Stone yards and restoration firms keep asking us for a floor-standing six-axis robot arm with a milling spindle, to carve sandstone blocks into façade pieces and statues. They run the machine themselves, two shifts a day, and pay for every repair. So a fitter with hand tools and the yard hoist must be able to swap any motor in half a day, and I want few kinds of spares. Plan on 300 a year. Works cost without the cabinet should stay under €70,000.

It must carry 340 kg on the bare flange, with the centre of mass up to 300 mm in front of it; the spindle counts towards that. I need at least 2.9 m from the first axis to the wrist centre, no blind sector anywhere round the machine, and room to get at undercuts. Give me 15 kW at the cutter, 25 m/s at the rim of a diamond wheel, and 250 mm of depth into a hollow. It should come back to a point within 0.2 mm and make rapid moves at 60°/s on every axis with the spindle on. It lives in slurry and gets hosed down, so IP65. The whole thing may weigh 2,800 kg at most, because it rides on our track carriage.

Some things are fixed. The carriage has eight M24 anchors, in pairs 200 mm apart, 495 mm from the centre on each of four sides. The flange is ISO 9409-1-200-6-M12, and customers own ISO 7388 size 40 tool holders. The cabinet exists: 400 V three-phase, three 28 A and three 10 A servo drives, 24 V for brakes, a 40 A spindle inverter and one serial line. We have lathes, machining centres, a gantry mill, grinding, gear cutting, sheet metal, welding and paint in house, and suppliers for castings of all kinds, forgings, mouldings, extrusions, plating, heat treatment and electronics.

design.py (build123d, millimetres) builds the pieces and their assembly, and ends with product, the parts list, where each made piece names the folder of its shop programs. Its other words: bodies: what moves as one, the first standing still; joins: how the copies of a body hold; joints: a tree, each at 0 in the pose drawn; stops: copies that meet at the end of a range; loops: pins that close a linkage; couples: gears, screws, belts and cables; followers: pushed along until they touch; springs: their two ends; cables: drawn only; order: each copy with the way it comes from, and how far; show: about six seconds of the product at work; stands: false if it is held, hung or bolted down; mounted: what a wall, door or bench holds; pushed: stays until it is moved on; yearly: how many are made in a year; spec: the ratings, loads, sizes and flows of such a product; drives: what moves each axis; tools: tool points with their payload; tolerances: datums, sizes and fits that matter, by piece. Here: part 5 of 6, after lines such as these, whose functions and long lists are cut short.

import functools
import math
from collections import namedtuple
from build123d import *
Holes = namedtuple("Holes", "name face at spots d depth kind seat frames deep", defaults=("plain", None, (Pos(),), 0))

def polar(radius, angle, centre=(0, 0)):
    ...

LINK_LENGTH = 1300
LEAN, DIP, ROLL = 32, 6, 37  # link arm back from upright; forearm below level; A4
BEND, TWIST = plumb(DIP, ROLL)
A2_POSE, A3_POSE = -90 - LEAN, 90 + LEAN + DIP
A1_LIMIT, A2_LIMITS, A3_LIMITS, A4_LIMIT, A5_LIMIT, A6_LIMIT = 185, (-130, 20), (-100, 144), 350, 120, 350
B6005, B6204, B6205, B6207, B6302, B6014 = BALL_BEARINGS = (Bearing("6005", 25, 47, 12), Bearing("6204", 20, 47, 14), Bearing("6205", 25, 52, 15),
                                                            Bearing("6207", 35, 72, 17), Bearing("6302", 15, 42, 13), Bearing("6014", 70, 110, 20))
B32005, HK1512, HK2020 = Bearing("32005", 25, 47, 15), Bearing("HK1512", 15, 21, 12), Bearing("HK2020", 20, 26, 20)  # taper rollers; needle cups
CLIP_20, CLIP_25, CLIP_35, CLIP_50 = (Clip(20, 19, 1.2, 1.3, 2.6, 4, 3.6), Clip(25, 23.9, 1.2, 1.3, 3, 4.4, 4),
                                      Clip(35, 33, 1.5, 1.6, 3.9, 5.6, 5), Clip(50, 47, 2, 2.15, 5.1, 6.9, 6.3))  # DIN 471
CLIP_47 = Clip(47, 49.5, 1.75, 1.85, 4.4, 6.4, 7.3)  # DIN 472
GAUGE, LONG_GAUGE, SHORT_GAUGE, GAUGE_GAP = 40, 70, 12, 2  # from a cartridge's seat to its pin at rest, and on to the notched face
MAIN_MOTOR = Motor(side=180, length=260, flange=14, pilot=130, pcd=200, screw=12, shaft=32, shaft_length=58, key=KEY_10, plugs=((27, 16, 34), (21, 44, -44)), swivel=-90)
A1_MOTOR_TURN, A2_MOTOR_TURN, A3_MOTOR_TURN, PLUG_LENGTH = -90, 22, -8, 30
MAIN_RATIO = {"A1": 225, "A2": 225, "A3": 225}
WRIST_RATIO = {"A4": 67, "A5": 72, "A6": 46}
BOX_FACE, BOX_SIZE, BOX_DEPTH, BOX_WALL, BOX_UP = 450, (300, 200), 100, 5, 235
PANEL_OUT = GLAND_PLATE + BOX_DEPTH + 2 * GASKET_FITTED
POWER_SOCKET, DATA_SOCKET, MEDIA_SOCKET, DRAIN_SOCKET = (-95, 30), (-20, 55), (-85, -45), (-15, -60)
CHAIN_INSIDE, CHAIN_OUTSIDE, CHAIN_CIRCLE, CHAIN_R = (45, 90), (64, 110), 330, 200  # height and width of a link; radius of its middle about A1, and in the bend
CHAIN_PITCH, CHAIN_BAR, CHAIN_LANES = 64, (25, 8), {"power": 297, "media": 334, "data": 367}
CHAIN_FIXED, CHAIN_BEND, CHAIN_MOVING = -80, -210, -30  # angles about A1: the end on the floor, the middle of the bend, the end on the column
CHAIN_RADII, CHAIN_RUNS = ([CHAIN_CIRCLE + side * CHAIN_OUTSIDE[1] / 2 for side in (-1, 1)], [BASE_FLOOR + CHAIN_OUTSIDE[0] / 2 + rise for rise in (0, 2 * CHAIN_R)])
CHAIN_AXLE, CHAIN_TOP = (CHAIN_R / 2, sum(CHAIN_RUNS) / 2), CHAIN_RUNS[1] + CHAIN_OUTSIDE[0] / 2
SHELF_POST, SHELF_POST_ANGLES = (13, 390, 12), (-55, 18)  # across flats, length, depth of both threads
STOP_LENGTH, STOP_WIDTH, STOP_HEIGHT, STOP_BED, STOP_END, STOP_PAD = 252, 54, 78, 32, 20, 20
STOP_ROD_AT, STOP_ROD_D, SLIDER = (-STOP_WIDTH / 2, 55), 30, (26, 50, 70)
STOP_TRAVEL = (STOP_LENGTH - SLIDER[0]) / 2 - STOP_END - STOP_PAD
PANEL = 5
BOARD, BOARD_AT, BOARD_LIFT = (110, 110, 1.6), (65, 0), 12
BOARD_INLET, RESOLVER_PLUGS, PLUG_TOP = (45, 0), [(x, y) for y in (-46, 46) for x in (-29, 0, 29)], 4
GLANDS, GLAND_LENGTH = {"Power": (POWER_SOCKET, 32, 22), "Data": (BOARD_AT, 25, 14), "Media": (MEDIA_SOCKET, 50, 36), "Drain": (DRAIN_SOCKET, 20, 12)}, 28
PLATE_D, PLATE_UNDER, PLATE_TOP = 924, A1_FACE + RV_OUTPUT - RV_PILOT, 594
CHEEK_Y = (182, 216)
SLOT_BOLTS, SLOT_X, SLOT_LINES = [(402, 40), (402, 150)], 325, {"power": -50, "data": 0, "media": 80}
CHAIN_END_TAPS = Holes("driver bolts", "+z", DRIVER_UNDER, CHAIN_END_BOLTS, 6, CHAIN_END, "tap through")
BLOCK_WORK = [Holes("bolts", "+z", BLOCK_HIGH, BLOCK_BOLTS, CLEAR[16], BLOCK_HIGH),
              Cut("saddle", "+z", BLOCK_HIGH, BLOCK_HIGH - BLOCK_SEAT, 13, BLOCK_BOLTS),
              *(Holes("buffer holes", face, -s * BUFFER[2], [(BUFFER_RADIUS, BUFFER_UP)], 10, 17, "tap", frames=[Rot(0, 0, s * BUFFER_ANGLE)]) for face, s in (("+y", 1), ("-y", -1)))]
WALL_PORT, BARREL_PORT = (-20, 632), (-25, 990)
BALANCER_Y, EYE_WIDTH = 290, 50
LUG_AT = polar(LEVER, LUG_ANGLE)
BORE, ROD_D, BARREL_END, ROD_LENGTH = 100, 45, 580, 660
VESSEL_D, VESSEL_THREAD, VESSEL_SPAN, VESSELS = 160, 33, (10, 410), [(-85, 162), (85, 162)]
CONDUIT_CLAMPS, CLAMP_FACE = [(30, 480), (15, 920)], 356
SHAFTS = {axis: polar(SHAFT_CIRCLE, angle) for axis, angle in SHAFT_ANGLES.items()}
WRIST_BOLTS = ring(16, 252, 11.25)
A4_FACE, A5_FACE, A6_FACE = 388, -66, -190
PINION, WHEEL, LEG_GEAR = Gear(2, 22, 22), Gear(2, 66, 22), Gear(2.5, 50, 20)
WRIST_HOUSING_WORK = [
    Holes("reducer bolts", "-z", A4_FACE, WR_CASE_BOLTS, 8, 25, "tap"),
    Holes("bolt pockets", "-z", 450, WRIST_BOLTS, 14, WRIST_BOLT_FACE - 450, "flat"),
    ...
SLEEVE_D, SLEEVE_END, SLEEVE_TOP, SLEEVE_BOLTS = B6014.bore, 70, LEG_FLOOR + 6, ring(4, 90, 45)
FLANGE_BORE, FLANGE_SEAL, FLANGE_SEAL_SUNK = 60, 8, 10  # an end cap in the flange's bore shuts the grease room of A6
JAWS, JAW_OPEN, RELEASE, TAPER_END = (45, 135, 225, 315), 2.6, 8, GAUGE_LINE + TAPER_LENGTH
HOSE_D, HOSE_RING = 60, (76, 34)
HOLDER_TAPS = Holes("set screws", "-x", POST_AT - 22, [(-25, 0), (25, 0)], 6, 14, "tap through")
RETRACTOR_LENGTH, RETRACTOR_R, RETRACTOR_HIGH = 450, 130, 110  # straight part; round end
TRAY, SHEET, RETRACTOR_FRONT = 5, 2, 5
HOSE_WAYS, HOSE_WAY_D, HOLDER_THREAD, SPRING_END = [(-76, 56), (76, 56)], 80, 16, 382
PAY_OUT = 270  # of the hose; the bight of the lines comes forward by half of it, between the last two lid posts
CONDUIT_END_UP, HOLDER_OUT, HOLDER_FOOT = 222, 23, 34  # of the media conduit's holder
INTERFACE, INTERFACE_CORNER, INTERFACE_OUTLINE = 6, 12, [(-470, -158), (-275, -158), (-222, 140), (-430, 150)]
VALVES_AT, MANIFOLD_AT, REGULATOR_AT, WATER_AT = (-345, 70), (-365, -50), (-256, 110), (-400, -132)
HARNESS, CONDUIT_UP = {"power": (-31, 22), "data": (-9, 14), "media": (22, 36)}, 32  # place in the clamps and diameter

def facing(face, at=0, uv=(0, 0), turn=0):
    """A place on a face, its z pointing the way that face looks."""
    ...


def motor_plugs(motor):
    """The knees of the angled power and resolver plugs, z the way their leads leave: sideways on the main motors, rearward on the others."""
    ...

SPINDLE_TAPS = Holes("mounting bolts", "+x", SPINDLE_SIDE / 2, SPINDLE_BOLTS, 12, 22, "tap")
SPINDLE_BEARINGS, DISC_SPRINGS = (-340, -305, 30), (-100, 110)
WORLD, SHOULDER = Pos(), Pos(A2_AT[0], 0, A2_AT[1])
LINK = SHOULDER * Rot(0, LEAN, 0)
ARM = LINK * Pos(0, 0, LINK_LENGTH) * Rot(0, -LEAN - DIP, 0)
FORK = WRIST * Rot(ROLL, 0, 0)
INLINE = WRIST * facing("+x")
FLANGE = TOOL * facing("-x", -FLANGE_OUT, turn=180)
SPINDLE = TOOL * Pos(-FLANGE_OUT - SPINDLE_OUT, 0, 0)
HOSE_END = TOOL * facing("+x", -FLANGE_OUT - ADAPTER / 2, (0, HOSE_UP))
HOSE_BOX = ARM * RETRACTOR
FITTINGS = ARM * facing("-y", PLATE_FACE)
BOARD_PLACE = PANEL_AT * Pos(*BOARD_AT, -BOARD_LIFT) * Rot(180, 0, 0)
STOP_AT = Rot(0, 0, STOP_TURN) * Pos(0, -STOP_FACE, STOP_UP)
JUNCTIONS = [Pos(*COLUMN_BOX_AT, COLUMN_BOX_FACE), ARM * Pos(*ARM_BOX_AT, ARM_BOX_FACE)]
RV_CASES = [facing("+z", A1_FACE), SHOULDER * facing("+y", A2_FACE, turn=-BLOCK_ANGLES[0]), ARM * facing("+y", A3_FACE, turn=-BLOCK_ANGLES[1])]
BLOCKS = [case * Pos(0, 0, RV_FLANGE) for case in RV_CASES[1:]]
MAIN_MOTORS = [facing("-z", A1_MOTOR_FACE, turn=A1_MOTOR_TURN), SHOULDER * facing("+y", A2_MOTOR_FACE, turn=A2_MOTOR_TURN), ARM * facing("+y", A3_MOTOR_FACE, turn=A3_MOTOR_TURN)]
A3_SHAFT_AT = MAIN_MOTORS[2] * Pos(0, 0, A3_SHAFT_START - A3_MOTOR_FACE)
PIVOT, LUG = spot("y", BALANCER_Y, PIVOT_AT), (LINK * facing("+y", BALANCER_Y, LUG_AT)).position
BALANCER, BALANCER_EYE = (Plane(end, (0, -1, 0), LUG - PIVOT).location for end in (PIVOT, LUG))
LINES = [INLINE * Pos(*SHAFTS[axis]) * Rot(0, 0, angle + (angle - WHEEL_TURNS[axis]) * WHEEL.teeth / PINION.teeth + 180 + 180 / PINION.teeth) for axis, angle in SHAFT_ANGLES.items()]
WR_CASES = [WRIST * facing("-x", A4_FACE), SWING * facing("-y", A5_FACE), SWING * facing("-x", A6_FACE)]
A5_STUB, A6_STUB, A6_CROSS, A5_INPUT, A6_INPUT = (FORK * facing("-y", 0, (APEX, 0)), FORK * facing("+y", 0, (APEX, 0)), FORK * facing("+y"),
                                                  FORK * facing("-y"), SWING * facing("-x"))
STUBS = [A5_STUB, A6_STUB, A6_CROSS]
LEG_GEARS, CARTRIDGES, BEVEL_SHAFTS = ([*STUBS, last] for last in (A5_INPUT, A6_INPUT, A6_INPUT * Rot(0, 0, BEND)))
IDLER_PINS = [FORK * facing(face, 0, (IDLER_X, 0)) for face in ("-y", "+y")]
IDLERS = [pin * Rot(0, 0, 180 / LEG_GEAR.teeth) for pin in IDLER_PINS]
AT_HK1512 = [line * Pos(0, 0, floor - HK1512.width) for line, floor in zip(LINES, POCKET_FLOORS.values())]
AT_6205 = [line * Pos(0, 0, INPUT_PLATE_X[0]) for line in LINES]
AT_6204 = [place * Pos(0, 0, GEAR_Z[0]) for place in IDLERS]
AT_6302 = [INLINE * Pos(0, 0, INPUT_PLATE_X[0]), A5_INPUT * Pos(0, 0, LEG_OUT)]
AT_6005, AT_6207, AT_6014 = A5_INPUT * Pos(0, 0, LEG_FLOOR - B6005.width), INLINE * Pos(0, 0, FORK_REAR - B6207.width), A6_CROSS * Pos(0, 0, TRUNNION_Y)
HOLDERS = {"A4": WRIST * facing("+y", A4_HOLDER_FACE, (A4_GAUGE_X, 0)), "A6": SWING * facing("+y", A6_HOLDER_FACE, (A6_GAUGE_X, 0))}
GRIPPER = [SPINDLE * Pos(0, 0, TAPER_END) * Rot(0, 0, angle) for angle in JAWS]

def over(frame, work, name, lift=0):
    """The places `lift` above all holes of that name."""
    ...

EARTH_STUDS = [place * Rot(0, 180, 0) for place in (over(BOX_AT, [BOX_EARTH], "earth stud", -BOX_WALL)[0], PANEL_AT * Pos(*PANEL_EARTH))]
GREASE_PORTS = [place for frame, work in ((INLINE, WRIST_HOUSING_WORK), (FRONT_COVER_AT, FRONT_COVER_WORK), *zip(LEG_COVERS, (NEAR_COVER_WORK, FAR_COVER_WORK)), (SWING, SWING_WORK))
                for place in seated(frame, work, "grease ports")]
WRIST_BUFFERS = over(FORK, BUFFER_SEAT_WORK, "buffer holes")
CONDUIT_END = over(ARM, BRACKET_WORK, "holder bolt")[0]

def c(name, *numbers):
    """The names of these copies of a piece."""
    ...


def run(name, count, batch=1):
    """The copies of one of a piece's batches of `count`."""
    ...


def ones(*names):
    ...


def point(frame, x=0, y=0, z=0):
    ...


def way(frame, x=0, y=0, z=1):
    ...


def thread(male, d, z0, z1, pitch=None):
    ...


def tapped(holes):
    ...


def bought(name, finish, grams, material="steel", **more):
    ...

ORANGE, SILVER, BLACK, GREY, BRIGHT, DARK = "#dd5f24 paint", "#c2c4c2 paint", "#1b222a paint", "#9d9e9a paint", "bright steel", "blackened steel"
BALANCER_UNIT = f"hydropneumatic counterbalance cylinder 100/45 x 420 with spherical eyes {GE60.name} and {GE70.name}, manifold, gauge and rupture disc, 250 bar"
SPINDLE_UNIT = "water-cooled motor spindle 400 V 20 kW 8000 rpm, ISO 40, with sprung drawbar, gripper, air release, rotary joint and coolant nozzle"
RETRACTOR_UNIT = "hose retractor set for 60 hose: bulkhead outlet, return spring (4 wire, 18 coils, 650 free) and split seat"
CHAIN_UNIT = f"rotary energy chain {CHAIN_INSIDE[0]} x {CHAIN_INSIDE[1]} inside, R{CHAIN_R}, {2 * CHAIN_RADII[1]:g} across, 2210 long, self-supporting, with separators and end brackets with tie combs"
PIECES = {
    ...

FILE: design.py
    **{f"{name} circlip": bought(f"{kind} {clip.seat} x {clip.thick}, groove {clip.groove} x {clip.slot}", DARK, grams, "spring steel", flexible=True)
       for kind, clip, grams, names in (("shaft circlip DIN 471", CLIP_20, 1.3, ("Pin",)), ("shaft circlip DIN 471", CLIP_25, 1.9, ("End", "Bevel", "Rod")), ("shaft circlip DIN 471", CLIP_35, 4, ("Tube",)),
                                        ("shaft circlip DIN 471", CLIP_50, 10, ("Wheel",)), ("bore circlip DIN 472", CLIP_47, 6.5, ("Idler",))) for name in names},
    "Core plug": bought("ribbed rubber plug for a 38 hole", "black rubber", 27, "rubber EPDM"),
    "Hose grommet": bought("ribbed push-in rubber grommet 13 for a 20 hole", "black rubber", 7, "rubber EPDM"),
    "Earth lug": bought("bare ring terminal 10 mm2, M8", "tin", 3.4, "copper"),
    "Drain nipple": bought("hose nipple M8 with sealant on its thread", "brass", 18, "brass", threads=[thread(True, 8, 0, -10)]),
    "Drain coupling": bought("self-closing bulkhead oil coupling M16", "nickel", 90, "brass", threads=[thread(True, 16, 0, -18, 1.5)]),
    "Drain coupling nut": bought("lock nut M16 x 1.5", "nickel", 9, "brass", threads=[thread(False, 16, 5, 0, 1.5)]),
    "Conduit holder": bought("conduit holder 36 with foot", "black plastic", 16, "PA6"),
    "A3 input seal": bought("rotary shaft seal 50 x 72 x 8, type A, fkm", "black rubber", 30, "rubber FKM"),
    "Pinion seal": bought("rotary shaft seal 25 x 47 x 7, type A, fkm", "black rubber", 15, "rubber FKM"),
    "Flange seal": bought(f"end cap seal {FLANGE_BORE} x {FLANGE_SEAL}, fkm on a steel cup", "black rubber", 35, "rubber FKM"),
    "Trunnion seal": bought("rotary shaft seal 70 x 110 x 8, type AS with dust lip, fkm", "black rubber", 70, "rubber FKM"),
    **{f"{name} gland": bought(f"cable gland M{size} x 1.5 for a {line} line, with strain relief, IP68", "nickel", round(size ** 2 / 9), "brass", threads=[thread(True, size, 0, -13, 1.5)])
       for name, (_, size, line) in GLANDS.items()},
    **{f"{name} gland nut": bought(f"gland lock nut M{size} x 1.5", "nickel", size // 2, "brass", threads=[thread(False, size, 5, 0, 1.5)]) for name, (_, size, _) in GLANDS.items()},
    "Cable entry": bought("split cable entry frame with three clamping grommets, IP65", "black plastic", 400, "PA6"),
    "Energy chain": bought(CHAIN_UNIT, "black plastic", 5600, "PA6-GF30"),
    "Energy chain end": bought(CHAIN_UNIT, "zinc steel", 830, threads=tapped(CHAIN_END_TAPS)),
    "Shelf post": bought(f"male-female hexagon standoff M6 x {SHELF_POST[1]} + {SHELF_POST[2]}, {SHELF_POST[0]} across flats", "zinc steel", 450,
                         threads=[thread(True, 6, 0, -SHELF_POST[2]), thread(False, 6, SHELF_POST[1], SHELF_POST[1] - SHELF_POST[2])]),
    "Balancer barrel": bought(BALANCER_UNIT, BLACK, 33000, threads=tapped(Holes("ports", "-z", VESSEL_SPAN[1], VESSELS, VESSEL_THREAD, 28))),
    "Balancer rod": bought(BALANCER_UNIT, "chrome", 12000),
    "Accumulator": bought("nitrogen bladder accumulator 5 litres, 250 bar", BLACK, 20000, threads=[thread(True, VESSEL_THREAD, VESSEL_SPAN[1], VESSEL_SPAN[1] + 24)]),
    "Stop rod": bought(f"hard-chromed shaft {STOP_ROD_D} x {STOP_LENGTH}, 42CrMo4", "chrome", 1390),
    **{name: bought("screw plug M8 with bonded seal and sealant on its thread", "zinc steel", 9, threads=[thread(True, 8, 0, -10)]) for name in ("Oil plug", "Grease plug", "Blanking plug")},
    "Filler cap": bought("filler cap M8 with pressure valve", "black plastic", 30, "PA6", threads=[thread(True, 8, 0, -10)]),
    "Buffer": bought("polyurethane stop buffer 48 x 38 x 45, 95 Shore A, on a steel plate with M10 stud", "black rubber", 140, "rubber", threads=[thread(True, 10, 0, -14)]),
    "Wrist buffer": bought("polyurethane stop buffer 50 x 20, 95 Shore A, on a steel plate with M8 stud", "black rubber", 75, "rubber", threads=[thread(True, 8, 0, -12)]),
    **{name: bought(f"mastering gauge cartridge M8 x {reach} with sprung pin and cap", DARK, 20 + reach // 3, threads=[thread(True, 8, 0, 2 - reach)])
       for name, reach in (("Gauge cartridge", GAUGE), ("Long gauge cartridge", LONG_GAUGE), ("Short gauge cartridge", SHORT_GAUGE))},
    "Large socket": bought("keyed hybrid panel connector M50, 630 V 70 A, IP67", "nickel", 420, "zinc", threads=[thread(True, 50, 0, -18, 1.5)]),
    "Large socket nut": bought("connector lock nut M50 x 1.5", "nickel", 65, "brass", threads=[thread(False, 50, 7, 0, 1.5)]),
    "Data socket": bought("keyed signal panel connector M25, 17 pins, 60 V 4 A, IP67", "nickel", 90, "zinc", threads=[thread(True, 25, 0, -18, 1.5)]),
    "Data socket nut": bought("connector lock nut M25 x 1.5", "nickel", 12, "brass", threads=[thread(False, 25, 5, 0, 1.5)]),
    "Board standoff": bought("hexagon standoff M3 x 12", "brass", 2, "brass", threads=[thread(False, 3, BOARD_LIFT, 0)]),
    "Lid post": bought("hexagon standoff M6 x 105", "aluminium", 33, "aluminium", threads=[thread(False, 6, RETRACTOR_HIGH - TRAY, 0)]),
    "Junction box": bought("potted harness splitter with keyed plugs, 630 V 70 A, IP67", "black plastic", 600, "PA6"),
    "Conduit clamp": bought("three-way split conduit clamp", "black plastic", 150, "PA6"),
    "Spindle housing": bought(SPINDLE_UNIT, "#aab3b4 paint", 29000, "aluminium", threads=tapped(SPINDLE_TAPS)),
    "Spindle hood": bought(SPINDLE_UNIT, "stainless steel", 4500),
    "Spindle stator": bought(SPINDLE_UNIT, "copper", 20000),
    "Spindle rotor": bought(SPINDLE_UNIT, BRIGHT, 19000),
    "Spindle drawbar": bought(SPINDLE_UNIT, BRIGHT, 1200),
    "Gripper jaw": bought(SPINDLE_UNIT, BRIGHT, 11),
    "Disc spring stack": bought(SPINDLE_UNIT, DARK, 1100),  # preloaded to 8 kN, and drawn as its envelope
    "Release cylinder": bought(SPINDLE_UNIT, "aluminium", 1500, "aluminium"),
    "Pull stud": bought("pull stud ISO 7388-3 AD40, M16, with coolant bore", BRIGHT, 65, threads=[thread(True, 16, 0, -28)]),
    "Spindle bearing": bought(SPINDLE_UNIT, BRIGHT, 600),
    "Rotary joint": bought(SPINDLE_UNIT, "stainless steel", 1200),
    "Coolant nozzle": bought(SPINDLE_UNIT, "#2f7f9c plastic", 25, "acetal (POM)"),
    "Diamond wheel": bought("segmented diamond milling wheel 116 x 26 with M20 stud", "grey steel", 2000, threads=[thread(True, 20, 0, 22)]),
    "Hose clamp": bought("split hose holder 60 with clip for a 20 post", "#3c4854 plastic", 450, "PA6", threads=tapped(HOLDER_TAPS)),
    "Hose inlet": bought("bulkhead hose holder 60", "#55595c plastic", 180, "PA6", threads=[thread(True, HOSE_WAY_D, 0, -HOLDER_THREAD, 2)]),
    "Hose outlet": bought(RETRACTOR_UNIT, "#2a3138 plastic", 800, "PA6", threads=[thread(True, HOSE_WAY_D, 0, -HOLDER_THREAD, 2)]),
    "Holder nut": bought("ring lock nut M80 x 2", "black plastic", 25, "PA6", threads=[thread(False, HOSE_WAY_D, 10, 0, 2)]),
    "Retractor spring": bought(RETRACTOR_UNIT, "zinc steel", 700),  # a preloaded coil, drawn as its envelope; it pulls the hose in with 100 to 200 N
    "Spring seat": bought(RETRACTOR_UNIT, "black plastic", 55, "PA6"),
    "Valve island": bought("pneumatic valve island, four 5/2 valves, 24 V 4 W", "#6d7478 paint", 900, "aluminium"),
    "Manifold": bought("three-way coupling block for spindle power and cooling water", "aluminium", 700, "aluminium"),
    "Air regulator": bought("air filter regulator G1/4 with gauge", "#d8dadb paint", 350, "aluminium"),
    "Water valve": bought("water solenoid valve G1/2, 24 V 8 W", "brass", 800, "brass"),
}


def motor_case(kind, n):
    """What stands still in a motor."""
    return [*(f"{kind} motor {part}-{n}" for part in ("housing", "shield", "cap", "stator", "brake", "resolver")), *run(f"{kind} motor bearing", 2, n)]


def reducer_case(n):
    return [*c("Main reducer case", n), *run("Main reducer bearing", 2, n), *c("Main reducer seal", n)]


def case_screws(n):
    """All round the flange on A1; on A2 and A3 the buffer block's screws take two places."""
    return c("Case screw", *range(*((1, 25), (25, 47), (47, 69))[n - 1]))


def buffer_set(n):
    return [*c("Buffer block", n), *run("Block screw", 2, n), *run("Buffer", 2, n)]


def shaft_line(n):
    """What turns with a wrist motor's rotor."""
    return [*c("Wrist motor rotor", n), *c("Drive shaft", n), *c("Shaft coupling", n, n + 3), *c("Set screw", n + 2, n + 5), f"A{n + 3} pinion-1", *c("Bearing 6205 inner", n)]


CARTRIDGE_SHAFTS, CARTRIDGE_BEVELS = [*run("Stub shaft", 3), "A6 input shaft-1"], ["A5 driven bevel-1", *run("A6 bevel", 3)]


def bevel_shaft(n):
    """What turns in a cartridge."""
    return [CARTRIDGE_SHAFTS[n - 1], CARTRIDGE_BEVELS[n - 1], *run("Bearing 32005 inner", 2, n), *run("Shim", 2, n), *c("Bevel circlip", n), *c("End circlip", n + n // 4)]


def gauge_set(axis, n):
    return [*c(f"{axis} gauge holder"), *c("Short gauge cartridge", n), *run("Gauge screw", 2, n)]


BODIES = {
    "base": c("Base"),
    "stop": c("Stop slider"),
    "column": [*ones("Column", "Stop dog", "Slot cover", "Junction box", "Pivot pin", "Main reducer carrier"), *run("Carrier screw", 18), *reducer_case(2), *case_screws(2),
               *buffer_set(1), *run("Rating plate", 2), *run("Rating plate screw", 4),
               *motor_case("Main", 1), *motor_case("Main", 2), *run("Main motor screw", 8), *run("Slot cover screw", 2), *run("Transport screw", 4), *run("Junction screw", 2),
               *ones("Cable entry", "Long gauge cartridge"), *run("Entry screw", 4), *c("Gauge cartridge", 2), *c("Oil plug", 2, 3, 4, 5), *c("Pin cap", 1, 2), *c("Pin screw", 1, 2),
               *ones("Chain driver", "Energy chain end"), *run("Chain screw", 2, 2), *run("Driver screw", 2)],
    "link": [*ones("Link arm", "Lug pin", "Eye spacer", "Core plug"), *c("Main reducer carrier", 2, 3), *run("Carrier screw", 18, 2), *run("Carrier screw", 18, 3), *run("Hub cover", 2), *run("Hub cover screw", 12),
             *run("Conduit clamp", 2), *run("Clamp screw", 4), *c("Oil plug", 6, 7, 8, 9), *c("Pin cap", 3), *c("Pin screw", 3)],
    "balancer": [*c("Balancer barrel"), *run("Accumulator", 2)],
    "balancer rod": c("Balancer rod"),
    "arm": [*ones("Arm housing", "Arm extension", "Cowl", "Wrist housing", "Filler cap", "Input plate", "A4 reducer case", "Gauge cartridge", "Retractor bracket", "Retractor tray",
                  "Retractor wall", "Retractor front", "Retractor lid", "Retractor rail", "Hose inlet", "Hose outlet", "Retractor spring", "Interface plate", "Valve island", "Manifold",
                  "Air regulator", "Water valve", "A3 input seal", "Conduit holder", "Conduit holder screw"),
            *run("Plate screw", 6), *ones("Plate dowel", "Plate diamond pin"), *run("Pinion seal", 3), *run("Pinion needle bearing", 3), *gauge_set("A4", 1), *c("Grease plug", 1), *run("Blanking plug", 4), *run("Tray nut", 4),
            *reducer_case(3), *case_screws(3), *motor_case("Main", 3), *run("Main motor screw", 4, 3), *(copy for n in (1, 2, 3) for copy in motor_case("Wrist", n)),
            *run("Wrist motor screw", 12), *run("Extension screw", 16), *run("Wrist screw", 16), *run("Wrist case screw", 16), *run("Upper cowl screw", 3), *run("Lower cowl screw", 3),
            *run("Bearing 6205 outer", 3), *c("Bearing 6302 outer", 1), *c("Junction box", 2), *c("Junction screw", 3, 4), *buffer_set(2), *run("Bracket screw", 8),
            *run("Tray screw", 4), *run("Holder nut", 2), *run("Lid post", 3), *run("Lid screw", 6), *run("Fitting screw", 8)],
    "hose": c("Spring seat"),
    "fork": [*ones("Fork", "A4 reducer carrier", "A5 reducer carrier", "Fork front cover", "Near leg cover", "Far leg cover", "A5 cap", "Bearing 6207 outer", "Bearing 6014 inner"),
             *ones("Cap O-ring", "Buffer seat", "Bearing 6005 outer"), *c("Bearing 6302 outer", 2), *ones("Leg dowel", "Cover dowel", "Cover diamond pin"), *run("Fork diamond pin", 2),
             *run("Wrist buffer", 2), *run("Buffer seat screw", 2), *run("Pin circlip", 2), *run("Carrier washer", 24), *c("Grease plug", 2, 3, 4, 5),
             *run("Fork screw", 12), *run("Leg screw", 12), *run("Bearing cartridge", 3), *run("Cartridge screw", 12), *run("Bearing 32005 outer", 6), *run("Idler pin", 2),
             *run("Idler screw", 8), *run("Bearing 6204 inner", 2), *run("Front cover screw", 6), *run("Leg cover screw", 20), *c("Short gauge cartridge", 3)],
    "swing": [*ones("Swing body", "A5 reducer case", "A6 reducer case", "Bearing 6014 outer"), *run("Wrist case screw", 16, 2), *run("A6 case screw", 16), *c("Bearing cartridge", 4),
              *run("Cartridge screw", 4, 4), *c("Bearing 32005 outer", 7, 8), *c("Trunnion seal"), *gauge_set("A6", 2), *c("Grease plug", 6, 7)],
    "flange": [*ones("Tool flange", "Pilot ring", "Flange seal", "A6 reducer carrier", "Centring ring", "Flange dowel", "Spindle adapter", "Spindle housing", "Spindle hood", "Spindle stator", "Rotary joint",
                     "Coolant nozzle", "Release cylinder", "Hose post", "Post pin", "Hose clamp", "Spindle dowel", "Spindle diamond pin"),
               *run("Holder set screw", 2), *run("Flange screw", 12), *run("Adapter screw", 6), *run("Spindle screw", 6), *run("Spindle bearing", 3)],
    "spindle": ones("Spindle rotor", "Disc spring stack", "Arbor", "Pull stud", "Diamond wheel"),
    "drawbar": [*c("Spindle drawbar"), *run("Gripper jaw", 4)],
    "A1 rotor": [*c("Main motor rotor", 1), *c("Main reducer input", 1)],
    "A2 rotor": [*c("Main motor rotor", 2), *c("Main reducer input", 2)],
    "A3 rotor": [*c("Main motor rotor", 3), *c("Main reducer input", 3), *ones("A3 shaft", "A3 coupling"), *run("A3 key", 2), *run("Set screw", 2)],
    "A4 rotor": [*shaft_line(1), *c("Pinion bearing needles", 1)],
    **{f"A{n + 3} rotor": shaft_line(n) for n in (2, 3)},
    **{f"A{n + 3} needles": c("Pinion bearing needles", n) for n in (2, 3)},
    "A4 input": ones("A4 reducer input", "A4 wheel", "Wheel circlip"),
    "A5 tube": [*ones("A5 tube", "A5 wheel", "A5 driving bevel", "Bearing 6207 inner", "Tube shim", "Thrust bush"), *run("Rod needle bearing", 2), *run("Tube circlip", 3)],
    "A6 rod": [*ones("A6 rod", "A6 wheel", "A6 rod bevel", "Bearing 6302 inner", "Rod shim"), *run("Rod circlip", 2)],
    **{name: [*bevel_shaft(n), *run("Bearing 32005 rollers", 2, n), *c("Leg gear", n)] for n, name in enumerate(("A5 stub", "A6 stub", "A6 cross"), 1)},
    "A5 input": [*ones("A5 input shaft", "A5 reducer input", "Gear spacer", "Bearing 6005 inner"), *c("Bearing 6302 inner", 2), *c("Leg gear", 4), *c("End circlip", 4)],
    "A6 input": [*bevel_shaft(4), *c("A6 reducer input")],
    "A6 rollers": run("Bearing 32005 rollers", 2, 4),
    "A5 idler": [*c("Idler gear", 1), *c("Bearing 6204 outer", 1), *c("Idler circlip", 1)],
    "A6 idler": [*c("Idler gear", 2), *c("Bearing 6204 outer", 2), *c("Idler circlip", 2)],
}

PRESSED = [
    ("Stop dog-1", "Column-1"), ("Lug pin-1", "Link arm-1"), ("A3 input seal-1", "Arm housing-1"), ("Core plug-1", "Link arm-1"), ("Hose grommet-1", "Base-1"),
    ("Flange dowel-1", "Tool flange-1"), ("Flange seal-1", "Tool flange-1"), ("Pilot ring-1", "Tool flange-1"), ("Hose post-1", "Spindle adapter-1"), ("Post pin-1", "Hose post-1"),
    ("Spindle dowel-1", "Spindle adapter-1"), ("Spindle diamond pin-1", "Spindle adapter-1"),
    ("Bearing 6207 outer-1", "Fork-1"), ("Bearing 6207 inner-1", "A5 tube-1"), ("Bearing 6014 outer-1", "Swing body-1"), ("Trunnion seal-1", "Swing body-1"),
    ("Thrust bush-1", "A5 tube-1"), ("Bearing 6302 inner-1", "A6 rod-1"), ("Bearing 6302 inner-2", "A5 input shaft-1"), ("Bearing 6005 inner-1", "A5 input shaft-1"),
    *((copy, f"{host}-1") for name, count, host in (
        ("Stop pad", 2, "Stop rod"), ("Stop dowel", 2, "Base"), ("Leg dowel", 1, "Fork"), ("Fork diamond pin", 2, "Fork"), ("Cover dowel", 1, "Fork"), ("Cover diamond pin", 1, "Fork"),
        ("Plate dowel", 1, "Wrist housing"), ("Plate diamond pin", 1, "Wrist housing"), ("Pinion needle bearing", 3, "Wrist housing"),
        ("Pinion seal", 3, "Input plate"), ("Rod needle bearing", 2, "A5 tube"), ("Idler pin", 2, "Fork"))
      for copy in run(name, count)),
    *((copy, f"Bearing cartridge-{n}") for n in (1, 2, 3, 4) for copy in run("Bearing 32005 outer", 2, n)),
    *((copy, shaft) for n, shaft in enumerate(CARTRIDGE_SHAFTS, 1) for copy in run("Bearing 32005 inner", 2, n)),
    *((f"Bearing 6205 inner-{n}", f"A{n + 3} pinion-1") for n in (1, 2, 3)),
    *(pair for n in (1, 2) for pair in ((f"Bearing 6204 inner-{n}", f"Idler pin-{n}"), (f"Bearing 6204 outer-{n}", f"Idler gear-{n}"))),
]
JOINS = [
    *([*pair, "press"] for pair in PRESSED),
    *([f"Retractor {part}-1", "Retractor tray-1", "weld"] for part in ("wall", "front", "rail")),  # TIG, stitched
]


def hinge(name, on, frame, axis=(0, 0, 1), moves=None, **more):
    return {"name": name, "type": "hinge", "on": on, "moves": moves or name, "at": point(frame), "axis": way(frame, *axis), **more}


def balancer_length(a2):
    return ((SHOULDER * Rot(0, -90 - a2, 0) * facing("+y", BALANCER_Y, LUG_AT)).position - PIVOT).length


# A4 and A6 have the bare robot's ranges; with the hose package on, the controller keeps both within half a turn of the pose
JOINTS = [
    hinge("A1", "base", RV_CASES[0], moves="column", range=[-A1_LIMIT, A1_LIMIT]),
    hinge("A2", "column", RV_CASES[1], (0, 0, -1), "link", range=[limit - A2_POSE for limit in A2_LIMITS]),
    hinge("A3", "link", RV_CASES[2], (0, 0, -1), "arm", range=[limit - A3_POSE for limit in A3_LIMITS]),
    hinge("A4", "arm", WR_CASES[0], (0, 0, -1), "fork", range=[-A4_LIMIT - ROLL, A4_LIMIT - ROLL]),
    hinge("A5", "fork", FORK, (0, 1, 0), "swing", range=[-A5_LIMIT - BEND, A5_LIMIT - BEND]),
    hinge("A6", "swing", WR_CASES[2], (0, 0, -1), "flange", range=[-A6_LIMIT - TWIST, A6_LIMIT - TWIST]),
    hinge("spindle", "flange", SPINDLE, (0, 0, -1)),
    {"name": "drawbar", "type": "slide", "on": "spindle", "moves": "drawbar", "at": point(SPINDLE, z=DISC_SPRINGS[0]), "axis": way(SPINDLE, 0, 0, -1), "range": [0, RELEASE]},
    {"name": "stop", "type": "slide", "on": "base", "moves": "stop", "at": point(STOP_AT, 0, *STOP_ROD_AT), "axis": way(STOP_AT, 1, 0, 0), "range": [-STOP_TRAVEL, STOP_TRAVEL]},
    {"name": "hose", "type": "slide", "on": "arm", "moves": "hose", "at": point(HOSE_BOX, SPRING_END, *HOSE_WAYS[1]), "axis": way(HOSE_BOX, -1, 0, 0), "range": [0, PAY_OUT]},
    hinge("balancer", "column", BALANCER, (1, 0, 0)),
    {"name": "balancer rod", "type": "slide", "on": "balancer", "moves": "balancer rod", "at": point(BALANCER, z=BARREL_END), "axis": way(BALANCER),
     "range": [balancer_length(a2) - balancer_length(A2_POSE) + spare for a2, spare in ((-90, -5), (A2_LIMITS[1], 16))]},
    *(hinge(f"A{n} rotor", on, motor) for n, on, motor in zip((1, 2, 3), ("column", "column", "arm"), MAIN_MOTORS)),
    *(hinge(f"{axis} needles", "arm", place) for axis, place in zip(("A5", "A6"), AT_HK1512[1:])),
    *(hinge(f"{axis} rotor", on, place) for axis, on, place in zip(SHAFTS, ("arm", "A5 needles", "A6 needles"), AT_6205)),
    hinge("A4 input", "arm", INLINE * Pos(0, 0, A4_FACE)),
    hinge("A5 tube", "fork", AT_6207),
    hinge("A6 rod", "fork", AT_6302[0]),
    *(hinge(name, "fork", place * Pos(0, 0, SLEEVE_END)) for name, place in zip(("A5 stub", "A6 stub", "A6 cross", "A5 input"), LEG_GEARS)),
    *(hinge(name, "fork", place) for name, place in zip(("A5 idler", "A6 idler"), AT_6204)),
    *(hinge(name, on, A6_INPUT * Pos(0, 0, SLEEVE_END)) for name, on in (("A6 rollers", "swing"), ("A6 input", "A6 rollers"))),
]


def couple(follows, drive, ratio, follower, driver, unit=False):
    return {"follows": follows, "drive": drive, "ratio": ratio, "between": [follower, driver], **({"unit": True} if unit else {})}


INPUT_STAGE = WHEEL.teeth / PINION.teeth
COUPLES = [
    couple("A1 rotor", "A1", -MAIN_RATIO["A1"], "Main reducer input-1", "Main reducer carrier-1", True),
    couple("A2 rotor", "A2", -MAIN_RATIO["A2"], "Main reducer input-2", "Main reducer carrier-2", True),
    couple("A3 rotor", "A3", MAIN_RATIO["A3"], "Main reducer input-3", "Main reducer carrier-3", True),
    couple("A4 input", "A4", -WRIST_RATIO["A4"], "A4 reducer input-1", "A4 reducer carrier-1", True),
    couple("A4 rotor", "A4 input", -INPUT_STAGE, "A4 pinion-1", "A4 wheel-1"),
    couple("A5 input", "A5", -WRIST_RATIO["A5"], "A5 reducer input-1", "A5 reducer case-1", True),
    couple("A5 idler", "A5 input", -1, "Idler gear-1", "Leg gear-4"),
    couple("A5 stub", "A5 idler", -1, "Leg gear-1", "Idler gear-1"),
    couple("A5 tube", "A5 stub", -1, "A5 driving bevel-1", "A5 driven bevel-1"),
    couple("A5 rotor", "A5 tube", -INPUT_STAGE, "A5 pinion-1", "A5 wheel-1"),
    couple("A6 input", "A6", WRIST_RATIO["A6"], "A6 reducer input-1", "A6 reducer carrier-1", True),
    couple("A6 cross", "A6 input", -1, "A6 bevel-2", "A6 bevel-3"),
    couple("A6 idler", "A6 cross", -1, "Idler gear-2", "Leg gear-3"),
    couple("A6 stub", "A6 idler", -1, "Leg gear-2", "Idler gear-2"),
    couple("A6 rod", "A6 stub", -1, "A6 rod bevel-1", "A6 bevel-1"),
    couple("A6 rotor", "A6 rod", -INPUT_STAGE, "A6 pinion-1", "A6 wheel-1"),
    # The wrist is a differential: A4 turns the pinions of A5 and A6 too, and A5 rolls the last bevel. Each of these shafts turns in its needles or rollers,
    couple("A5 needles", "A4", -INPUT_STAGE, "A5 pinion-1", "A5 wheel-1"),
    couple("A6 needles", "A4", -INPUT_STAGE, "A6 pinion-1", "A6 wheel-1"),
    couple("A6 rollers", "A5", 1, "A6 bevel-3", "A6 bevel-2"),
]
# The drives limit the wrist motors to 30 N m; planned moves stay within the 3100 N m of their reducers, and only an emergency stop asks more.
# The ratings leave out the counterbalance: with it, and 340 kg 300 beyond the flange, A2 and A3 each hold 8 kN m at most, half of what their brakes do
# Rated is what an axis holds at standstill, and no more than its reducer bears; at top speed a main motor gives about half of it.
MOTOR_RPM, MAIN_TORQUE, WRIST_TORQUE, EFFICIENCY = 3000, (48, 125), (15, 30), 0.82
REDUCER_TORQUE = {"Main": 9000, "Wrist": 3100}
CARRIED = {"A5": {"with": "A4"}, "A6": {"with": "A4"}}
DRIVES = [
    *({"joint": axis, "by": [f"{kind} motor stator-{n}", f"{kind} motor rotor-{n}"], "rated": min(round(rated * ratio * stage * EFFICIENCY, -1), REDUCER_TORQUE[kind]),
       "peak": round(peak * ratio * stage * EFFICIENCY, -1), "speed": round(6 * MOTOR_RPM / ratio / stage), "brake": True, **CARRIED.get(axis, {})}
      for kind, ratios, stage, (rated, peak) in (("Main", MAIN_RATIO, 1, MAIN_TORQUE), ("Wrist", WRIST_RATIO, INPUT_STAGE, WRIST_TORQUE))
      for n, (axis, ratio) in enumerate(ratios.items(), 1)),
    {"joint": "spindle", "by": ["Spindle stator-1", "Spindle rotor-1"], "rated": 48, "peak": 65, "speed": 48000, "brake": False},
]


def put(copies, frame=WORLD, toward=(0, 0, 1), travel=100):
    return {"put": [copies] if isinstance(copies, str) else copies, "from": way(frame, *toward), "travel": travel}


def put_round(copy, frame, *moves):
    """A way in of several moves, each (direction, length), told from the piece's place outward."""
    return {"put": [copy], "path": [[length * v for v in way(frame, *toward)] for toward, length in moves]}


def group(name, first, *steps):
    return {"group": name, "steps": [{"put": [first] if isinstance(first, str) else first}, *steps]}


def rings(bearing, n=1):
    return [f"{name}-{n}" for name in PIECES if name.startswith(f"Bearing {bearing.name} ")]


def main_reducer(n):
    return [*reducer_case(n), *c("Main reducer carrier", n), *c("Main reducer input", n)]


def wrist_reducer(axis):
    return ones(*(f"{axis} reducer {part}" for part in ("case", "carrier", "input")))


def whole_motor(kind, n):
    return [*motor_case(kind, n), f"{kind} motor rotor-{n}"]


UP, DOWN, REAR, FRONT, FAR, NEAR = (0, 0, 1), (0, 0, -1), (1, 0, 0), (-1, 0, 0), (0, 1, 0), (0, -1, 0)


def cartridge(n):
    """A cartridge is built on the bench. The shaft is pressed through the outer cone, which stands on a tube through the empty inner seat;
    a stepped sleeve then presses both rings of the inner bearing home, with the shaft's end and the flange on the anvil. A small bevel goes in with it, through the seat."""
    place = CARTRIDGES[n - 1]
    return [group(f"cartridge {n}", f"Bearing cartridge-{n}", put(rings(B32005, 2 * n), place, UP, 30), put(CARTRIDGE_SHAFTS[n - 1], place, UP, 120),
                  put(rings(B32005, 2 * n - 1), place, DOWN, 80), put(f"Shim-{2 * n - 1}", place, DOWN, 60), put(f"Shim-{2 * n}", place), *([put("End circlip-5", place)] if n == 4 else []),
                  *(put(copy, place, DOWN, 60) for copy in (CARTRIDGE_BEVELS[n - 1], f"Bevel circlip-{n}") if n > 1)),
            put(f"@cartridge {n}", place, UP, 200), put(run("Cartridge screw", 4, n), place, UP, 100)]


def plugs(*numbers):
    return [put(f"Grease plug-{n}", GREASE_PORTS[n - 1], UP, 30) for n in numbers]


def gauge(axis, n):
    holder, *others = gauge_set(axis, n)
    return [put(holder, HOLDERS[axis], UP, 30), put(others, HOLDERS[axis], UP, 30)]


def earth_stud(n):
    return [put(copy, EARTH_STUDS[n - 1], toward, 30) for copy, toward in ((f"Earth screw-{n + 1}", DOWN), (f"Earth lug-{n + 1}", UP), (f"Earth nut-{n}", UP))]


def buffer_block(n):
    return [group(f"stop {n}", f"Buffer block-{n}", *map(put, run("Buffer", 2, n), over(BLOCKS[n - 1], BLOCK_WORK, "buffer holes"))),
            put(f"@stop {n}", toward=FAR), put(run("Block screw", 2, n), toward=FAR)]


def wrist_drive(n):
    """A long shaft goes in through its motor's seat, and is turned by hand until it drops into the pinion's sleeve; the motor follows with its own sleeve."""
    line = LINES[n - 1]
    return [put(f"Drive shaft-{n}", line, UP, 1200),
            group(f"wrist drive {n}", whole_motor("Wrist", n), put(f"Shaft coupling-{n + 3}", line, DOWN), put(f"Set screw-{n + 5}", line, FRONT, 30)),
            put(f"@wrist drive {n}", line, UP, 200), put(run("Wrist motor screw", 4, n), line, UP, 300)]


RELEASED = {copy: [a - b for a, b in zip(point(place, out, 0, -RELEASE), point(place))]
            for copy, place, out in zip(BODIES["drawbar"], [SPINDLE, *GRIPPER], [0] + [JAW_OPEN] * len(JAWS))}
ORDER = [
    {"put": ["Base-1"]},
    put(ones("Oil plug", "Drain nipple"), toward=DOWN, travel=450), put("Hose grommet-1", toward=REAR, travel=250),
    group("glands", "Gland plate-1", put([f"{name} gland-1" for name in GLANDS], toward=FRONT), put([f"{name} gland nut-1" for name in GLANDS], toward=REAR)),
    put("@glands", toward=REAR), put("Earth lug-1", toward=REAR), put("Earth screw-1", toward=REAR),
    group("stop", "Stop bracket-1", put(["Stop slider-1", *run("Stop pad", 2)]), put("Stop rod-1", STOP_AT, REAR, 220), put("Stop set screw-1")),
    put(run("Stop dowel", 2), STOP_AT, NEAR), put("@stop", STOP_AT, NEAR), put(run("Stop screw", 4), STOP_AT, NEAR),
    put(main_reducer(1)), put(case_screws(1)),
    put(run("Shelf post", 4), travel=600), put("Glide shelf-1", travel=200), put(run("Shelf screw", 4), travel=200),
    # The chain comes with the harness in it; it is lowered beside the shelf and turned until its foot lies under it.
    group("chain", ones("Energy chain", "Energy chain end"), put("Chain driver-1"), put(run("Chain screw", 2, 2))),
    {**put("@chain", travel=600), "turn": {"at": point(WORLD), "axis": way(WORLD), "angle": -25}}, put(run("Chain screw", 2), travel=600),
    group("column", "Column-1", put(["Stop dog-1", "Gauge cartridge-2"]), put("Long gauge cartridge-1", toward=NEAR)),
    put("@column"), put(run("Carrier screw", 18), travel=60), put(c("Oil plug", 2, 3)), put(run("Transport screw", 4), travel=28), put(run("Driver screw", 2)),
    put(whole_motor("Main", 1), travel=700), put(run("Main motor screw", 4), travel=300),
    put(c("Oil plug", 4, 5), toward=NEAR, travel=200),
    put(main_reducer(2), toward=FAR, travel=400), put(case_screws(2), toward=FAR), *buffer_block(1),
    group("link", "Link arm-1", put("Lug pin-1", toward=NEAR, travel=200)),
    put("@link", toward=FAR, travel=400), put(run("Carrier screw", 18, 2), toward=FAR, travel=200), put("Eye spacer-1", toward=FAR),
    put("Core plug-1", toward=NEAR),
    put(whole_motor("Main", 2), toward=NEAR, travel=400), put(run("Main motor screw", 4, 2), toward=NEAR, travel=300),

    group("arm", "Arm housing-1", put("A3 input seal-1", toward=FAR), put(main_reducer(3), toward=FAR), put(case_screws(3), toward=FAR),
          *buffer_block(2), put(run("Blanking plug", 4), ARM, REAR), put("Gauge cartridge-1", toward=NEAR, travel=30)),
    put("@arm", toward=NEAR, travel=400), put(run("Carrier screw", 18, 3), toward=FAR, travel=200),
    put(c("Oil plug", 6, 7, 8, 9), toward=FAR, travel=200), put(run("Hub cover", 2), toward=FAR, travel=150), put(run("Hub cover screw", 12), toward=FAR, travel=150),
    group("A3 drive", whole_motor("Main", 3), put("A3 coupling-1", toward=FAR), group("A3 shaft", "A3 shaft-1", put(run("A3 key", 2), A3_SHAFT_AT, REAR, 30)),
          put("@A3 shaft", toward=FAR), put(run("Set screw", 2), A3_SHAFT_AT, FRONT, 30)),
    put("@A3 drive", toward=NEAR, travel=400), put(run("Main motor screw", 4, 3), toward=NEAR, travel=300),

    put("Arm extension-1", ARM, FRONT), put(run("Extension screw", 16), ARM, FRONT),
    group("wrist", "Wrist housing-1", put([*run("Pinion needle bearing", 3), *run("Pinion bearing needles", 3), *ones("Plate dowel", "Plate diamond pin")], INLINE, UP, 120),
          put(wrist_reducer("A4"), INLINE, DOWN, 150), put(run("Wrist case screw", 16), INLINE, DOWN),
          put("A4 wheel-1", INLINE), put("Wheel circlip-1", INLINE), put("A4 pinion-1", INLINE, UP, 120),
          group("fork", "Fork-1", put(rings(B6207), INLINE, UP, 30), put("Fork diamond pin-1", INLINE, UP, 30), put(ones("Cover dowel", "Cover diamond pin"), A5_INPUT),
                *(put(copies, place) for n, place in enumerate(IDLER_PINS, 1) for copies in (f"Idler pin-{n}", run("Idler screw", 4, n)))),
          put("@fork", INLINE, DOWN), put(run("Carrier washer", 12), INLINE, DOWN, 500), put(run("Fork screw", 12), INLINE, DOWN, 500),
          group("tube", "A5 tube-1", put("Rod needle bearing-1", INLINE, DOWN, 40), put("Rod needle bearing-2", INLINE, UP, 40),
                *(put(copy, INLINE) for copy in ("Thrust bush-1", "Tube circlip-2", "A5 wheel-1", "Tube circlip-3"))),
          put("@tube", INLINE, UP, 400), put("A5 pinion-1", INLINE),
          *(put(copy, INLINE, DOWN, 450) for copy in ones("Tube shim", "A5 driving bevel", "Tube circlip")),
          group("rod", "A6 rod-1", *(put(copy, INLINE, DOWN) for copy in ("Rod circlip-2", "A6 rod bevel-1", "Rod circlip-1"))),
          put("@rod", INLINE, DOWN, 700), *(put(copy, INLINE, UP, 120) for copy in ones("A6 wheel", "A6 pinion", "Rod shim")),
          # These four bearings go on warm, the rod backed up through the open fork; the plate slides over their outer rings.
          put(rings(B6302), INLINE), *(put(rings(B6205, n), INLINE) for n in (1, 2, 3)), put("Input plate-1", INLINE), put([*run("Plate screw", 6), *run("Pinion seal", 3)], INLINE),
          *(step for n, line in enumerate(LINES, 1) for step in (put(f"Shaft coupling-{n}", line), put(f"Set screw-{n + 2}", line, FRONT, 20))),
          put("A5 driven bevel-1", INLINE, DOWN, 450), *cartridge(1), put_round("Bevel circlip-1", A5_STUB, (DOWN, 10), (FRONT, 400)), *cartridge(2),
          group("front cover", "Fork front cover-1", put("Buffer seat-1", INLINE, DOWN), put(run("Buffer seat screw", 2), INLINE), *map(put, run("Wrist buffer", 2), WRIST_BUFFERS), *plugs(2, 3)),
          put("@front cover", INLINE, DOWN, 350), put(run("Front cover screw", 6), INLINE, DOWN, 350),
          group("swing", "Swing body-1", put(rings(B6014), A6_CROSS, UP, 40), put("Trunnion seal-1", A6_CROSS, UP, 40), *cartridge(4), put(wrist_reducer("A6"), A6_INPUT),
                put(run("A6 case screw", 16), A6_INPUT), put("Tool flange-1", A6_INPUT), put(run("Flange screw", 12), A6_INPUT), put(ones("Flange dowel", "Flange seal", "Pilot ring"), A6_INPUT),
                put(wrist_reducer("A5"), A5_INPUT), put(run("Wrist case screw", 16, 2), A5_INPUT), *plugs(6, 7)),
          put("@swing", INLINE, DOWN, 300), put("Leg dowel-1", A5_INPUT), put("Fork diamond pin-2", A5_INPUT), put(run("Carrier washer", 12, 2), A5_INPUT), put(run("Leg screw", 12), A5_INPUT), *cartridge(3),
          group("A5 input", "A5 input shaft-1", put(rings(B6005), A5_INPUT), *(put(copy, A5_INPUT) for copy in ("Gear spacer-1", "Leg gear-4", "End circlip-4", rings(B6302, 2)))),
          put("@A5 input", A5_INPUT, UP, 150),
          *(put(f"{piece}-{n}", place) for n, place in enumerate(STUBS, 1) for piece in ("Leg gear", "End circlip")),
          *(step for n, place in enumerate(IDLERS, 1) for step in (
              group(f"idler {n}", f"Idler gear-{n}", put(rings(B6204, n), place, DOWN, 30), put(f"Idler circlip-{n}", place, DOWN, 30)),
              put(f"@idler {n}", place), put(f"Pin circlip-{n}", place))),
          put("Near leg cover-1", A5_INPUT), put(run("Leg cover screw", 9), A5_INPUT),
          group("cap", "A5 cap-1", put("Cap O-ring-1", A5_INPUT, DOWN, 20)), put("@cap", A5_INPUT), put(c("Leg cover screw", 19, 20), A5_INPUT),

          put("Far leg cover-1", A6_CROSS), put([*run("Leg cover screw", 9, 2), "Short gauge cartridge-3"], A6_CROSS),
          *plugs(1, 4, 5), *gauge("A4", 1), *gauge("A6", 2)),
    put("@wrist", ARM, FRONT, 200),
    *(put_round(f"Wrist screw-{n}", INLINE, (DOWN, 100), ((*at, 0), 150)) for n, at in enumerate(WRIST_BOLTS, 1)), put("Filler cap-1", *over(INLINE, WRIST_HOUSING_WORK, "oil filler")),
    *(step for n in (1, 2, 3) for step in wrist_drive(n)),
    put("Cowl-1", ARM, REAR, 500), put(run("Upper cowl screw", 3), ARM), put(run("Lower cowl screw", 3), ARM, DOWN),

    put("Junction box-1", travel=600), put(run("Junction screw", 2)), put("Cable entry-1", travel=600), put(run("Entry screw", 4)),
    put("Slot cover-1", toward=REAR, travel=350), put(run("Slot cover screw", 2)),
    put(run("Rating plate", 2), toward=NEAR), put(run("Rating plate screw", 4), toward=NEAR),
    put("Pivot pin-1", toward=FAR, travel=450), put("Pin cap-1", toward=NEAR), put("Pin screw-1", toward=NEAR),
    group("counterbalance", ones("Balancer barrel", "Balancer rod"), put(run("Accumulator", 2), BALANCER, DOWN)),
    put("@counterbalance", toward=FAR, travel=400), put(c("Pin cap", 2, 3), toward=FAR), put(c("Pin screw", 2, 3), toward=FAR),
    put(run("Conduit clamp", 2), toward=FAR), put(run("Clamp screw", 4), toward=FAR), put("Junction box-2", ARM), put(c("Junction screw", 3, 4), ARM),
    group("panel", "Connector panel-1", put([*run("Large socket", 2), *ones("Data socket", "Drain coupling")], toward=REAR),
          put([*run("Large socket nut", 2), *ones("Data socket nut", "Drain coupling nut")], toward=FRONT),
          put(run("Board standoff", 4), toward=FRONT), put(run("Standoff screw", 4), toward=REAR), put("Resolver board-1", toward=FRONT), put(run("Board screw", 4), toward=FRONT),
          *earth_stud(2)),
    group("box", "Connector box-1", *earth_stud(1)),
    *(put(piece, toward=REAR) for piece in ("Box gasket-1", "@box", "Box gasket-2", "@panel")), put(run("Panel screw", 4), toward=REAR, travel=150),

    group("adapter", "Spindle adapter-1", put("Hose post-1", SPINDLE), put(ones("Post pin", "Spindle dowel", "Spindle diamond pin"), FLANGE)),
    put("Centring ring-1", FLANGE), put("@adapter", FLANGE), put(run("Adapter screw", 6), FLANGE),
    put([*ones("Spindle housing", "Spindle hood", "Spindle stator", "Spindle rotor", "Spindle drawbar", "Disc spring stack", "Release cylinder", "Rotary joint", "Coolant nozzle"),
         *run("Gripper jaw", 4), *run("Spindle bearing", 3)], FLANGE),
    put(run("Spindle screw", 6), FLANGE, DOWN, 45),
    group("tool", "Arbor-1", put("Pull stud-1", SPINDLE), put("Diamond wheel-1", SPINDLE, DOWN)),
    {**put("@tool", SPINDLE, DOWN, 120), "aside": RELEASED},
    put("Hose clamp-1", SPINDLE, UP, 150), put(run("Holder set screw", 2), HOSE_END, FRONT, 20),
    put("Interface plate-1", FITTINGS), put(run("Bracket screw", 4, 2), FITTINGS), put(ones("Valve island", "Manifold", "Air regulator", "Water valve"), FITTINGS),
    put(run("Fitting screw", 8), FITTINGS),
    group("bracket", "Retractor bracket-1", put("Conduit holder-1", CONDUIT_END), put("Conduit holder screw-1", CONDUIT_END)), put("@bracket", ARM), put(run("Bracket screw", 4), ARM),
    group("retractor", "Retractor tray-1", put("Retractor wall-1", HOSE_BOX), put("Retractor front-1", HOSE_BOX, FRONT), put("Retractor rail-1", HOSE_BOX, DOWN),
          put(run("Lid post", 3), HOSE_BOX, UP, 120), put(run("Lid screw", 3), HOSE_BOX, DOWN)),
    put("@retractor", HOSE_BOX), put(run("Tray screw", 4), HOSE_BOX, UP, 130), put(run("Tray nut", 4), HOSE_BOX, DOWN, 15),
    put(run("Holder nut", 2), HOSE_BOX, UP, 130), put("Hose inlet-1", HOSE_BOX, FRONT),
    put(ones("Hose outlet", "Retractor spring", "Spring seat"), HOSE_BOX, FRONT, 420), put("Retractor lid-1", HOSE_BOX), put(run("Lid screw", 3, 2), HOSE_BOX),
]


def via(body, frame, *points):
    """Points of a cable in a body's frame: (x, y, z), or (x, y, z, direction) where a plug or clamp sets the direction."""
    return [(body, point(frame, *p[:3]), way(frame, *p[3]) if len(p) > 3 else None) for p in points]


def cable(d, finish, *legs):
    stations = [station for leg in legs for station in leg]
    places = [Vector(at) for _, at, _ in stations]
    chords = [(b - a).normalized() / (b - a).length for a, b in zip(places, places[1:])]
    flow = [sum(chords[max(k - 1, 0):k + 1], Vector()).normalized() for k in range(len(places))]
    return {"d": d, "finish": finish, "through": [[body, at, toward or [round(v, 4) for v in on]] for (body, at, toward), on in zip(stations, flow)]}


def plug(body, place, motor, lead):
    return via(body, place * motor_plugs(motor)[lead], (0, 0, PLUG_LENGTH, DOWN))


def a1_loop(line, start):
    """Through its gland, down between the shelf's posts, along its lane of the energy chain, and up through its grommet on the column."""
    (_, y, z, _), (low, high), radius = start, CHAIN_RUNS, CHAIN_LANES[line]
    entry, gathered = math.degrees(math.atan2(y, BOX_FACE)), CHAIN_CIRCLE + 0.7 * (radius - CHAIN_CIRCLE)
    lying = lambda angle, z, sense: (*polar(radius, angle), z, (*polar(sense, angle + 90), 0))
    bend = [(CHAIN_BEND + math.degrees(math.asin(u / radius)), v) for u, v in (polar(CHAIN_R, angle, CHAIN_AXLE) for angle in range(270, 89, -30))]
    rolling, (tangent, _) = [(*polar(radius, angle), v) for angle, v in bend[1:-1]], bend[0]
    onward = lambda end, count: [tangent + (end - tangent) * k / count for k in range(count + 1)]
    return [*via("base", WORLD, start, (BOX_FACE - GLAND_LENGTH, y, z, FRONT), *((*polar(gathered - 15, angle), z - 8) for angle in range(round(entry) - 26, -45, -20)),
                 (*polar(gathered, SHELF_POST_ANGLES[0]), (z + low) / 2), *(lying(angle, low, -1) for angle in onward(CHAIN_FIXED, 4)[::-1]), *rolling[:3]),
            *via("column", WORLD, *rolling[3:], *(lying(angle, high, 1) for angle in onward(max(CHAIN_MOVING, math.degrees(SLOT_LINES[line] / SLOT_X) - 24), 5)),
                 *((SLOT_X, SLOT_LINES[line], z, UP) for z in (PLATE_UNDER, PLATE_TOP + 40)))]


def up_the_link(line, window_x, start_x):
    """Through the far wall, under the counterbalance, over the A2 axis, through both clamps and over the A3 axis."""
    x, y = HARNESS[line][0], CLAMP_FACE + CONDUIT_UP
    return [*via("column", WORLD, (window_x, sum(CHEEK_Y) / 2, 688 + x, FAR), (start_x, 290 - x, 686 + x), (-190, y, 690 + x), (-430 + x, y, 850)),
            *via("link", LINK, (x, y, 0), *((x + u, y, z + v, UP) for u, z in CONDUIT_CLAMPS for v in (-20, 20)), (x, y, LINK_LENGTH - 40)),
            *via("arm", ARM, (-130, y - 5, 120 + x), (-232 - x, 270, 215), (-232 - x, 150, 232))]


def box_top(n, x, y, toward=UP):
    return via(("column", "arm")[n], JUNCTIONS[n], (x, y, 56, toward))


def box_side(n, x, y, z, toward):
    return via(("column", "arm")[n], JUNCTIONS[n], (x, y, z, toward))


def along_the_arm(n, lead):
    """A motor's lead from the arm's junction box, above the A3 motor to the rear."""
    y, z = -160 - 12 * lead - 24 * (n // 2), 124 + 13 * (n % 2)
    return box_side(1, 20 * n + 10 * lead - 35, -48, 30, NEAR) + via("arm", ARM, (-135 + 14 * n, y + 20, z + 85), (-30, y, z, REAR), (110, y, z, REAR))


def into_retractor(k):
    """One of the lines that enter the retractor side by side, turn in its round end and run into the hose."""
    u, v = polar(20, 360 * k / len(LOOPS))
    (y, z), x = HOSE_WAYS[0], RETRACTOR_LENGTH
    return [*via("arm", HOSE_BOX, (-50, y + u, z + v, REAR)),
            *via("hose", HOSE_BOX, (x, y + u, z + v, REAR), (x - y - u, 0, z + v, FAR), (x, -y - u, z + v, FRONT), (SPRING_END + 24, -y - u, z + v, FRONT))]


def hanging(path, spread, out):
    middle = Vector(LOOP_MIDDLE[0], 0, LOOP_MIDDLE[1])
    return via("arm", ARM, *(tuple(Vector(x, y - out, z) + (Vector(x, 0, z) - middle).normalized() * spread) for x, y, z in path))


def port(at, x, y, z, toward):
    return via("arm", FITTINGS, (at[0] + x, at[1] + y, INTERFACE + z, toward))


def from_conduit(k):
    u, v = polar(11, 90 + 60 * k)
    return via("arm", CONDUIT_END, (-CONDUIT_TAIL, HOLDER_FOOT + v, HOLDER_OUT + u, FRONT))


def wear_ring(body, at, toward):
    ends = [[round(v, 3) for v in Vector(at) + Vector(toward) * side * HOSE_RING[1] / 2] for side in (-1, 1)]
    return {"d": HOSE_RING[0], "finish": "#8b959b plastic", "through": [[body, end, toward] for end in ends]}


def tie(at, spread, half):
    return cable(5, RUBBER, *(hanging([at], spread + u * half, 6 + v * 24) for u, v in (polar(1, angle) for angle in range(0, 361, 45))))


CONDUIT_TAIL, SOCKET_END, FAN_OUT = 100, BOX_FACE + PANEL_OUT + PANEL - 34, (BOX_FACE + 15, BOARD_AT[0], BOX_UP, FRONT)
RUBBER, SIGNAL, RED, BLUE, PALE, YELLOW, OLIVE = ("black rubber", *(f"{colour} plastic" for colour in ("#4d5254", "#e0606c", "#5b9bc4", "#c9ccca", "#d9a520", "#7c8a72")))
WRIST_LEADS = [[(250, -165, 122), (345, -95, 122), (535, y, 135), (610, end, 60)] for y, end in ((-70, -77), (-40, -55), (-10, 55))]  # in the cowl
LOOP_MIDDLE = (-700, 60)
UPPER_LOOP = [(-640, -215, -102), (-790, -212, -108), (-895, -198, -62), (-926, -180, 32), (-897, -160, 135), (-803, -132, 230)]
LOWER_LOOP = [(-480, -200, -250), (-600, -200, -282), (-738, -200, -256), (-830, -190, -180), (-878, -176, -49), (-862, -150, 110), (-790, -126, 222)]
# Spindle lines: diameter, finish, port, loop, spread, out
LOOPS = [
    (14, RED, port(MANIFOLD_AT, -50, -26, 44, FRONT), UPPER_LOOP, 16, 16),  # power
    (14, OLIVE, port(WATER_AT, -100, 0, 34, FRONT), UPPER_LOOP, 34, -4),  # water through the arbor
    (14, PALE, port(MANIFOLD_AT, -50, 0, 44, FRONT), UPPER_LOOP, 0, 4),  # cooling water, in
    (10, BLUE, port(VALVES_AT, -48, -13, 40, FRONT) + via("arm", ARM, (-490, -215, 20), (-565, -222, -60)), UPPER_LOOP, -14, 12),  # sealing air
    (10, BLUE, port(VALVES_AT, -48, 39, 40, FRONT) + via("arm", ARM, (-495, -215, 65), (-570, -215, -35)), UPPER_LOOP, -26, 2),  # air to free the tool
    (14, RUBBER, port(MANIFOLD_AT, 12, -40, 46, NEAR) + via("arm", ARM, (-345, -235, -140), (-380, -215, -205)), LOWER_LOOP, 4, 14),  # cooling water, back
    (12, PALE, port(WATER_AT, -10, -15, 32, NEAR), LOWER_LOOP, -14, 2),  # water to the nozzle
    (7, YELLOW, port(MANIFOLD_AT, 12, -40, 18, NEAR) + via("arm", ARM, (-352, -182, -150), (-385, -190, -225)), LOWER_LOOP, 20, -4),  # sensors
]
HOSE = cable(HOSE_D, "#2c3842 plastic", via("hose", HOSE_BOX, (SPRING_END + 24, *HOSE_WAYS[1], FRONT)), via("arm", HOSE_BOX, (-195, *HOSE_WAYS[1], FRONT)),
             via("arm", ARM, (-1010, -40, 160), (-1158, -130, 48), (-1323, -152, -2), (-1458, -150, 26)),
             via("flange", ARM, (-1552, -122, 105), (-1600, -94, 190), (-1626, -76, 245)), via("flange", HOSE_END, (0, 0, 100, DOWN), (0, 0, 0, DOWN)))
# The cabinet feeds the three sockets of the base and holds the fuses of every rail; its two-channel stop circuit cuts the drives and the brakes' 24 V.
# Earth: the base with its gland plate, the connector box and the panel each have a lug on a bare spot; column, arm and spindle are earthed by the core in each motor's lead, through the motor's bare flange.
# 400 V three-phase from six servo drives, 3 x 28 A (70 peak) and 3 x 10 A (20 peak), with earth: power socket, power trunk, junction boxes, a lead to each motor.
# 24 V 10 A from the cabinet's brake output: a pair in the same trunk and in each motor lead, to the six brakes.
# 24 V 0.3 A and the data line: data socket, resolver board. From its six inputs the data trunk and a lead each reach the resolvers and winding sensors.
# 400 V 40 A from the spindle's inverter, 24 V 1 A for the valves, air and water: media socket, media conduit, interface plate, loops, hose, spindle.
CABLES = [
    cable(8, SIGNAL, via("base", WORLD, (SOCKET_END, DATA_SOCKET[0], BOX_UP + DATA_SOCKET[1], FRONT), (490, 45, BOX_UP + 28)), via("base", BOARD_PLACE, (*BOARD_INLET, PLUG_TOP, DOWN))),
    *(cable(5, SIGNAL, via("base", BOARD_PLACE, (*at, PLUG_TOP, UP)), via("base", WORLD, FAN_OUT)) for at in RESOLVER_PLUGS),
    cable(HARNESS["power"][1], RUBBER, a1_loop("power", (SOCKET_END, POWER_SOCKET[0], BOX_UP + POWER_SOCKET[1], FRONT)), via("column", WORLD, (276, -10, 745)), box_top(0, 0, -25, DOWN)),
    cable(HARNESS["data"][1], SIGNAL, a1_loop("data", FAN_OUT), via("column", WORLD, (290, 22, 720)), box_top(0, 30, 0, DOWN)),
    cable(HARNESS["media"][1], RUBBER, a1_loop("media", (SOCKET_END, MEDIA_SOCKET[0], BOX_UP + MEDIA_SOCKET[1], FRONT)), via("column", WORLD, (255, 85, 765), (150, 105, 745)),
          up_the_link("media", 105, 10), via("arm", CONDUIT_END, *((x, HOLDER_FOOT, HOLDER_OUT, FRONT) for x in (12, -CONDUIT_TAIL)))),
    cable(HARNESS["power"][1], RUBBER, box_side(0, -46, 14, 34, FRONT), via("column", WORLD, (125, 110, 650)), up_the_link("power", 115, 50), box_side(1, -28, 48, 36, NEAR)),
    cable(HARNESS["data"][1], SIGNAL, box_side(0, -46, 36, 20, FRONT), via("column", WORLD, (148, 130, 650)), up_the_link("data", 138, 30), box_side(1, -46, 20, 28, REAR)),
    cable(12, RUBBER, box_top(0, -30, 28), plug("column", MAIN_MOTORS[0], MAIN_MOTOR, 0)),
    cable(8, SIGNAL, box_top(0, -10, 32), via("column", WORLD, (90, 133, 801, FRONT)), plug("column", MAIN_MOTORS[0], MAIN_MOTOR, 1)),
    *(cable(d, finish, box_top(0, -32, side - 10),
            via("column", WORLD, (150, 30 + side, 840), (-20, side - 10, 950), *((x, BARREL_PORT[0] + side, BARREL_PORT[1], FRONT) for x in (-170, -305)), *loop),
            plug("column", MAIN_MOTORS[1], MAIN_MOTOR, lead))
      for lead, (d, finish, side, loop) in enumerate(((12, RUBBER, 8, [(-390, -24, 925), (-470, -70, 880), (-468, -150, 890)]),
                                                      (8, PALE, -9, [(-380, -48, 925), (-440, -95, 880), (-420, -165, 915)])))),
    *(cable(d, finish, along_the_arm(0, lead), via("arm", ARM, *loop), plug("arm", MAIN_MOTORS[2], MAIN_MOTOR, lead))
      for lead, (d, finish, loop) in enumerate(((12, RUBBER, [(185, -195, 20), (175, -250, -95), (130, -320, -105)]),
                                                (8, SIGNAL, [(200, -215, 60), (200, -280, -25), (160, -335, -25)])))),
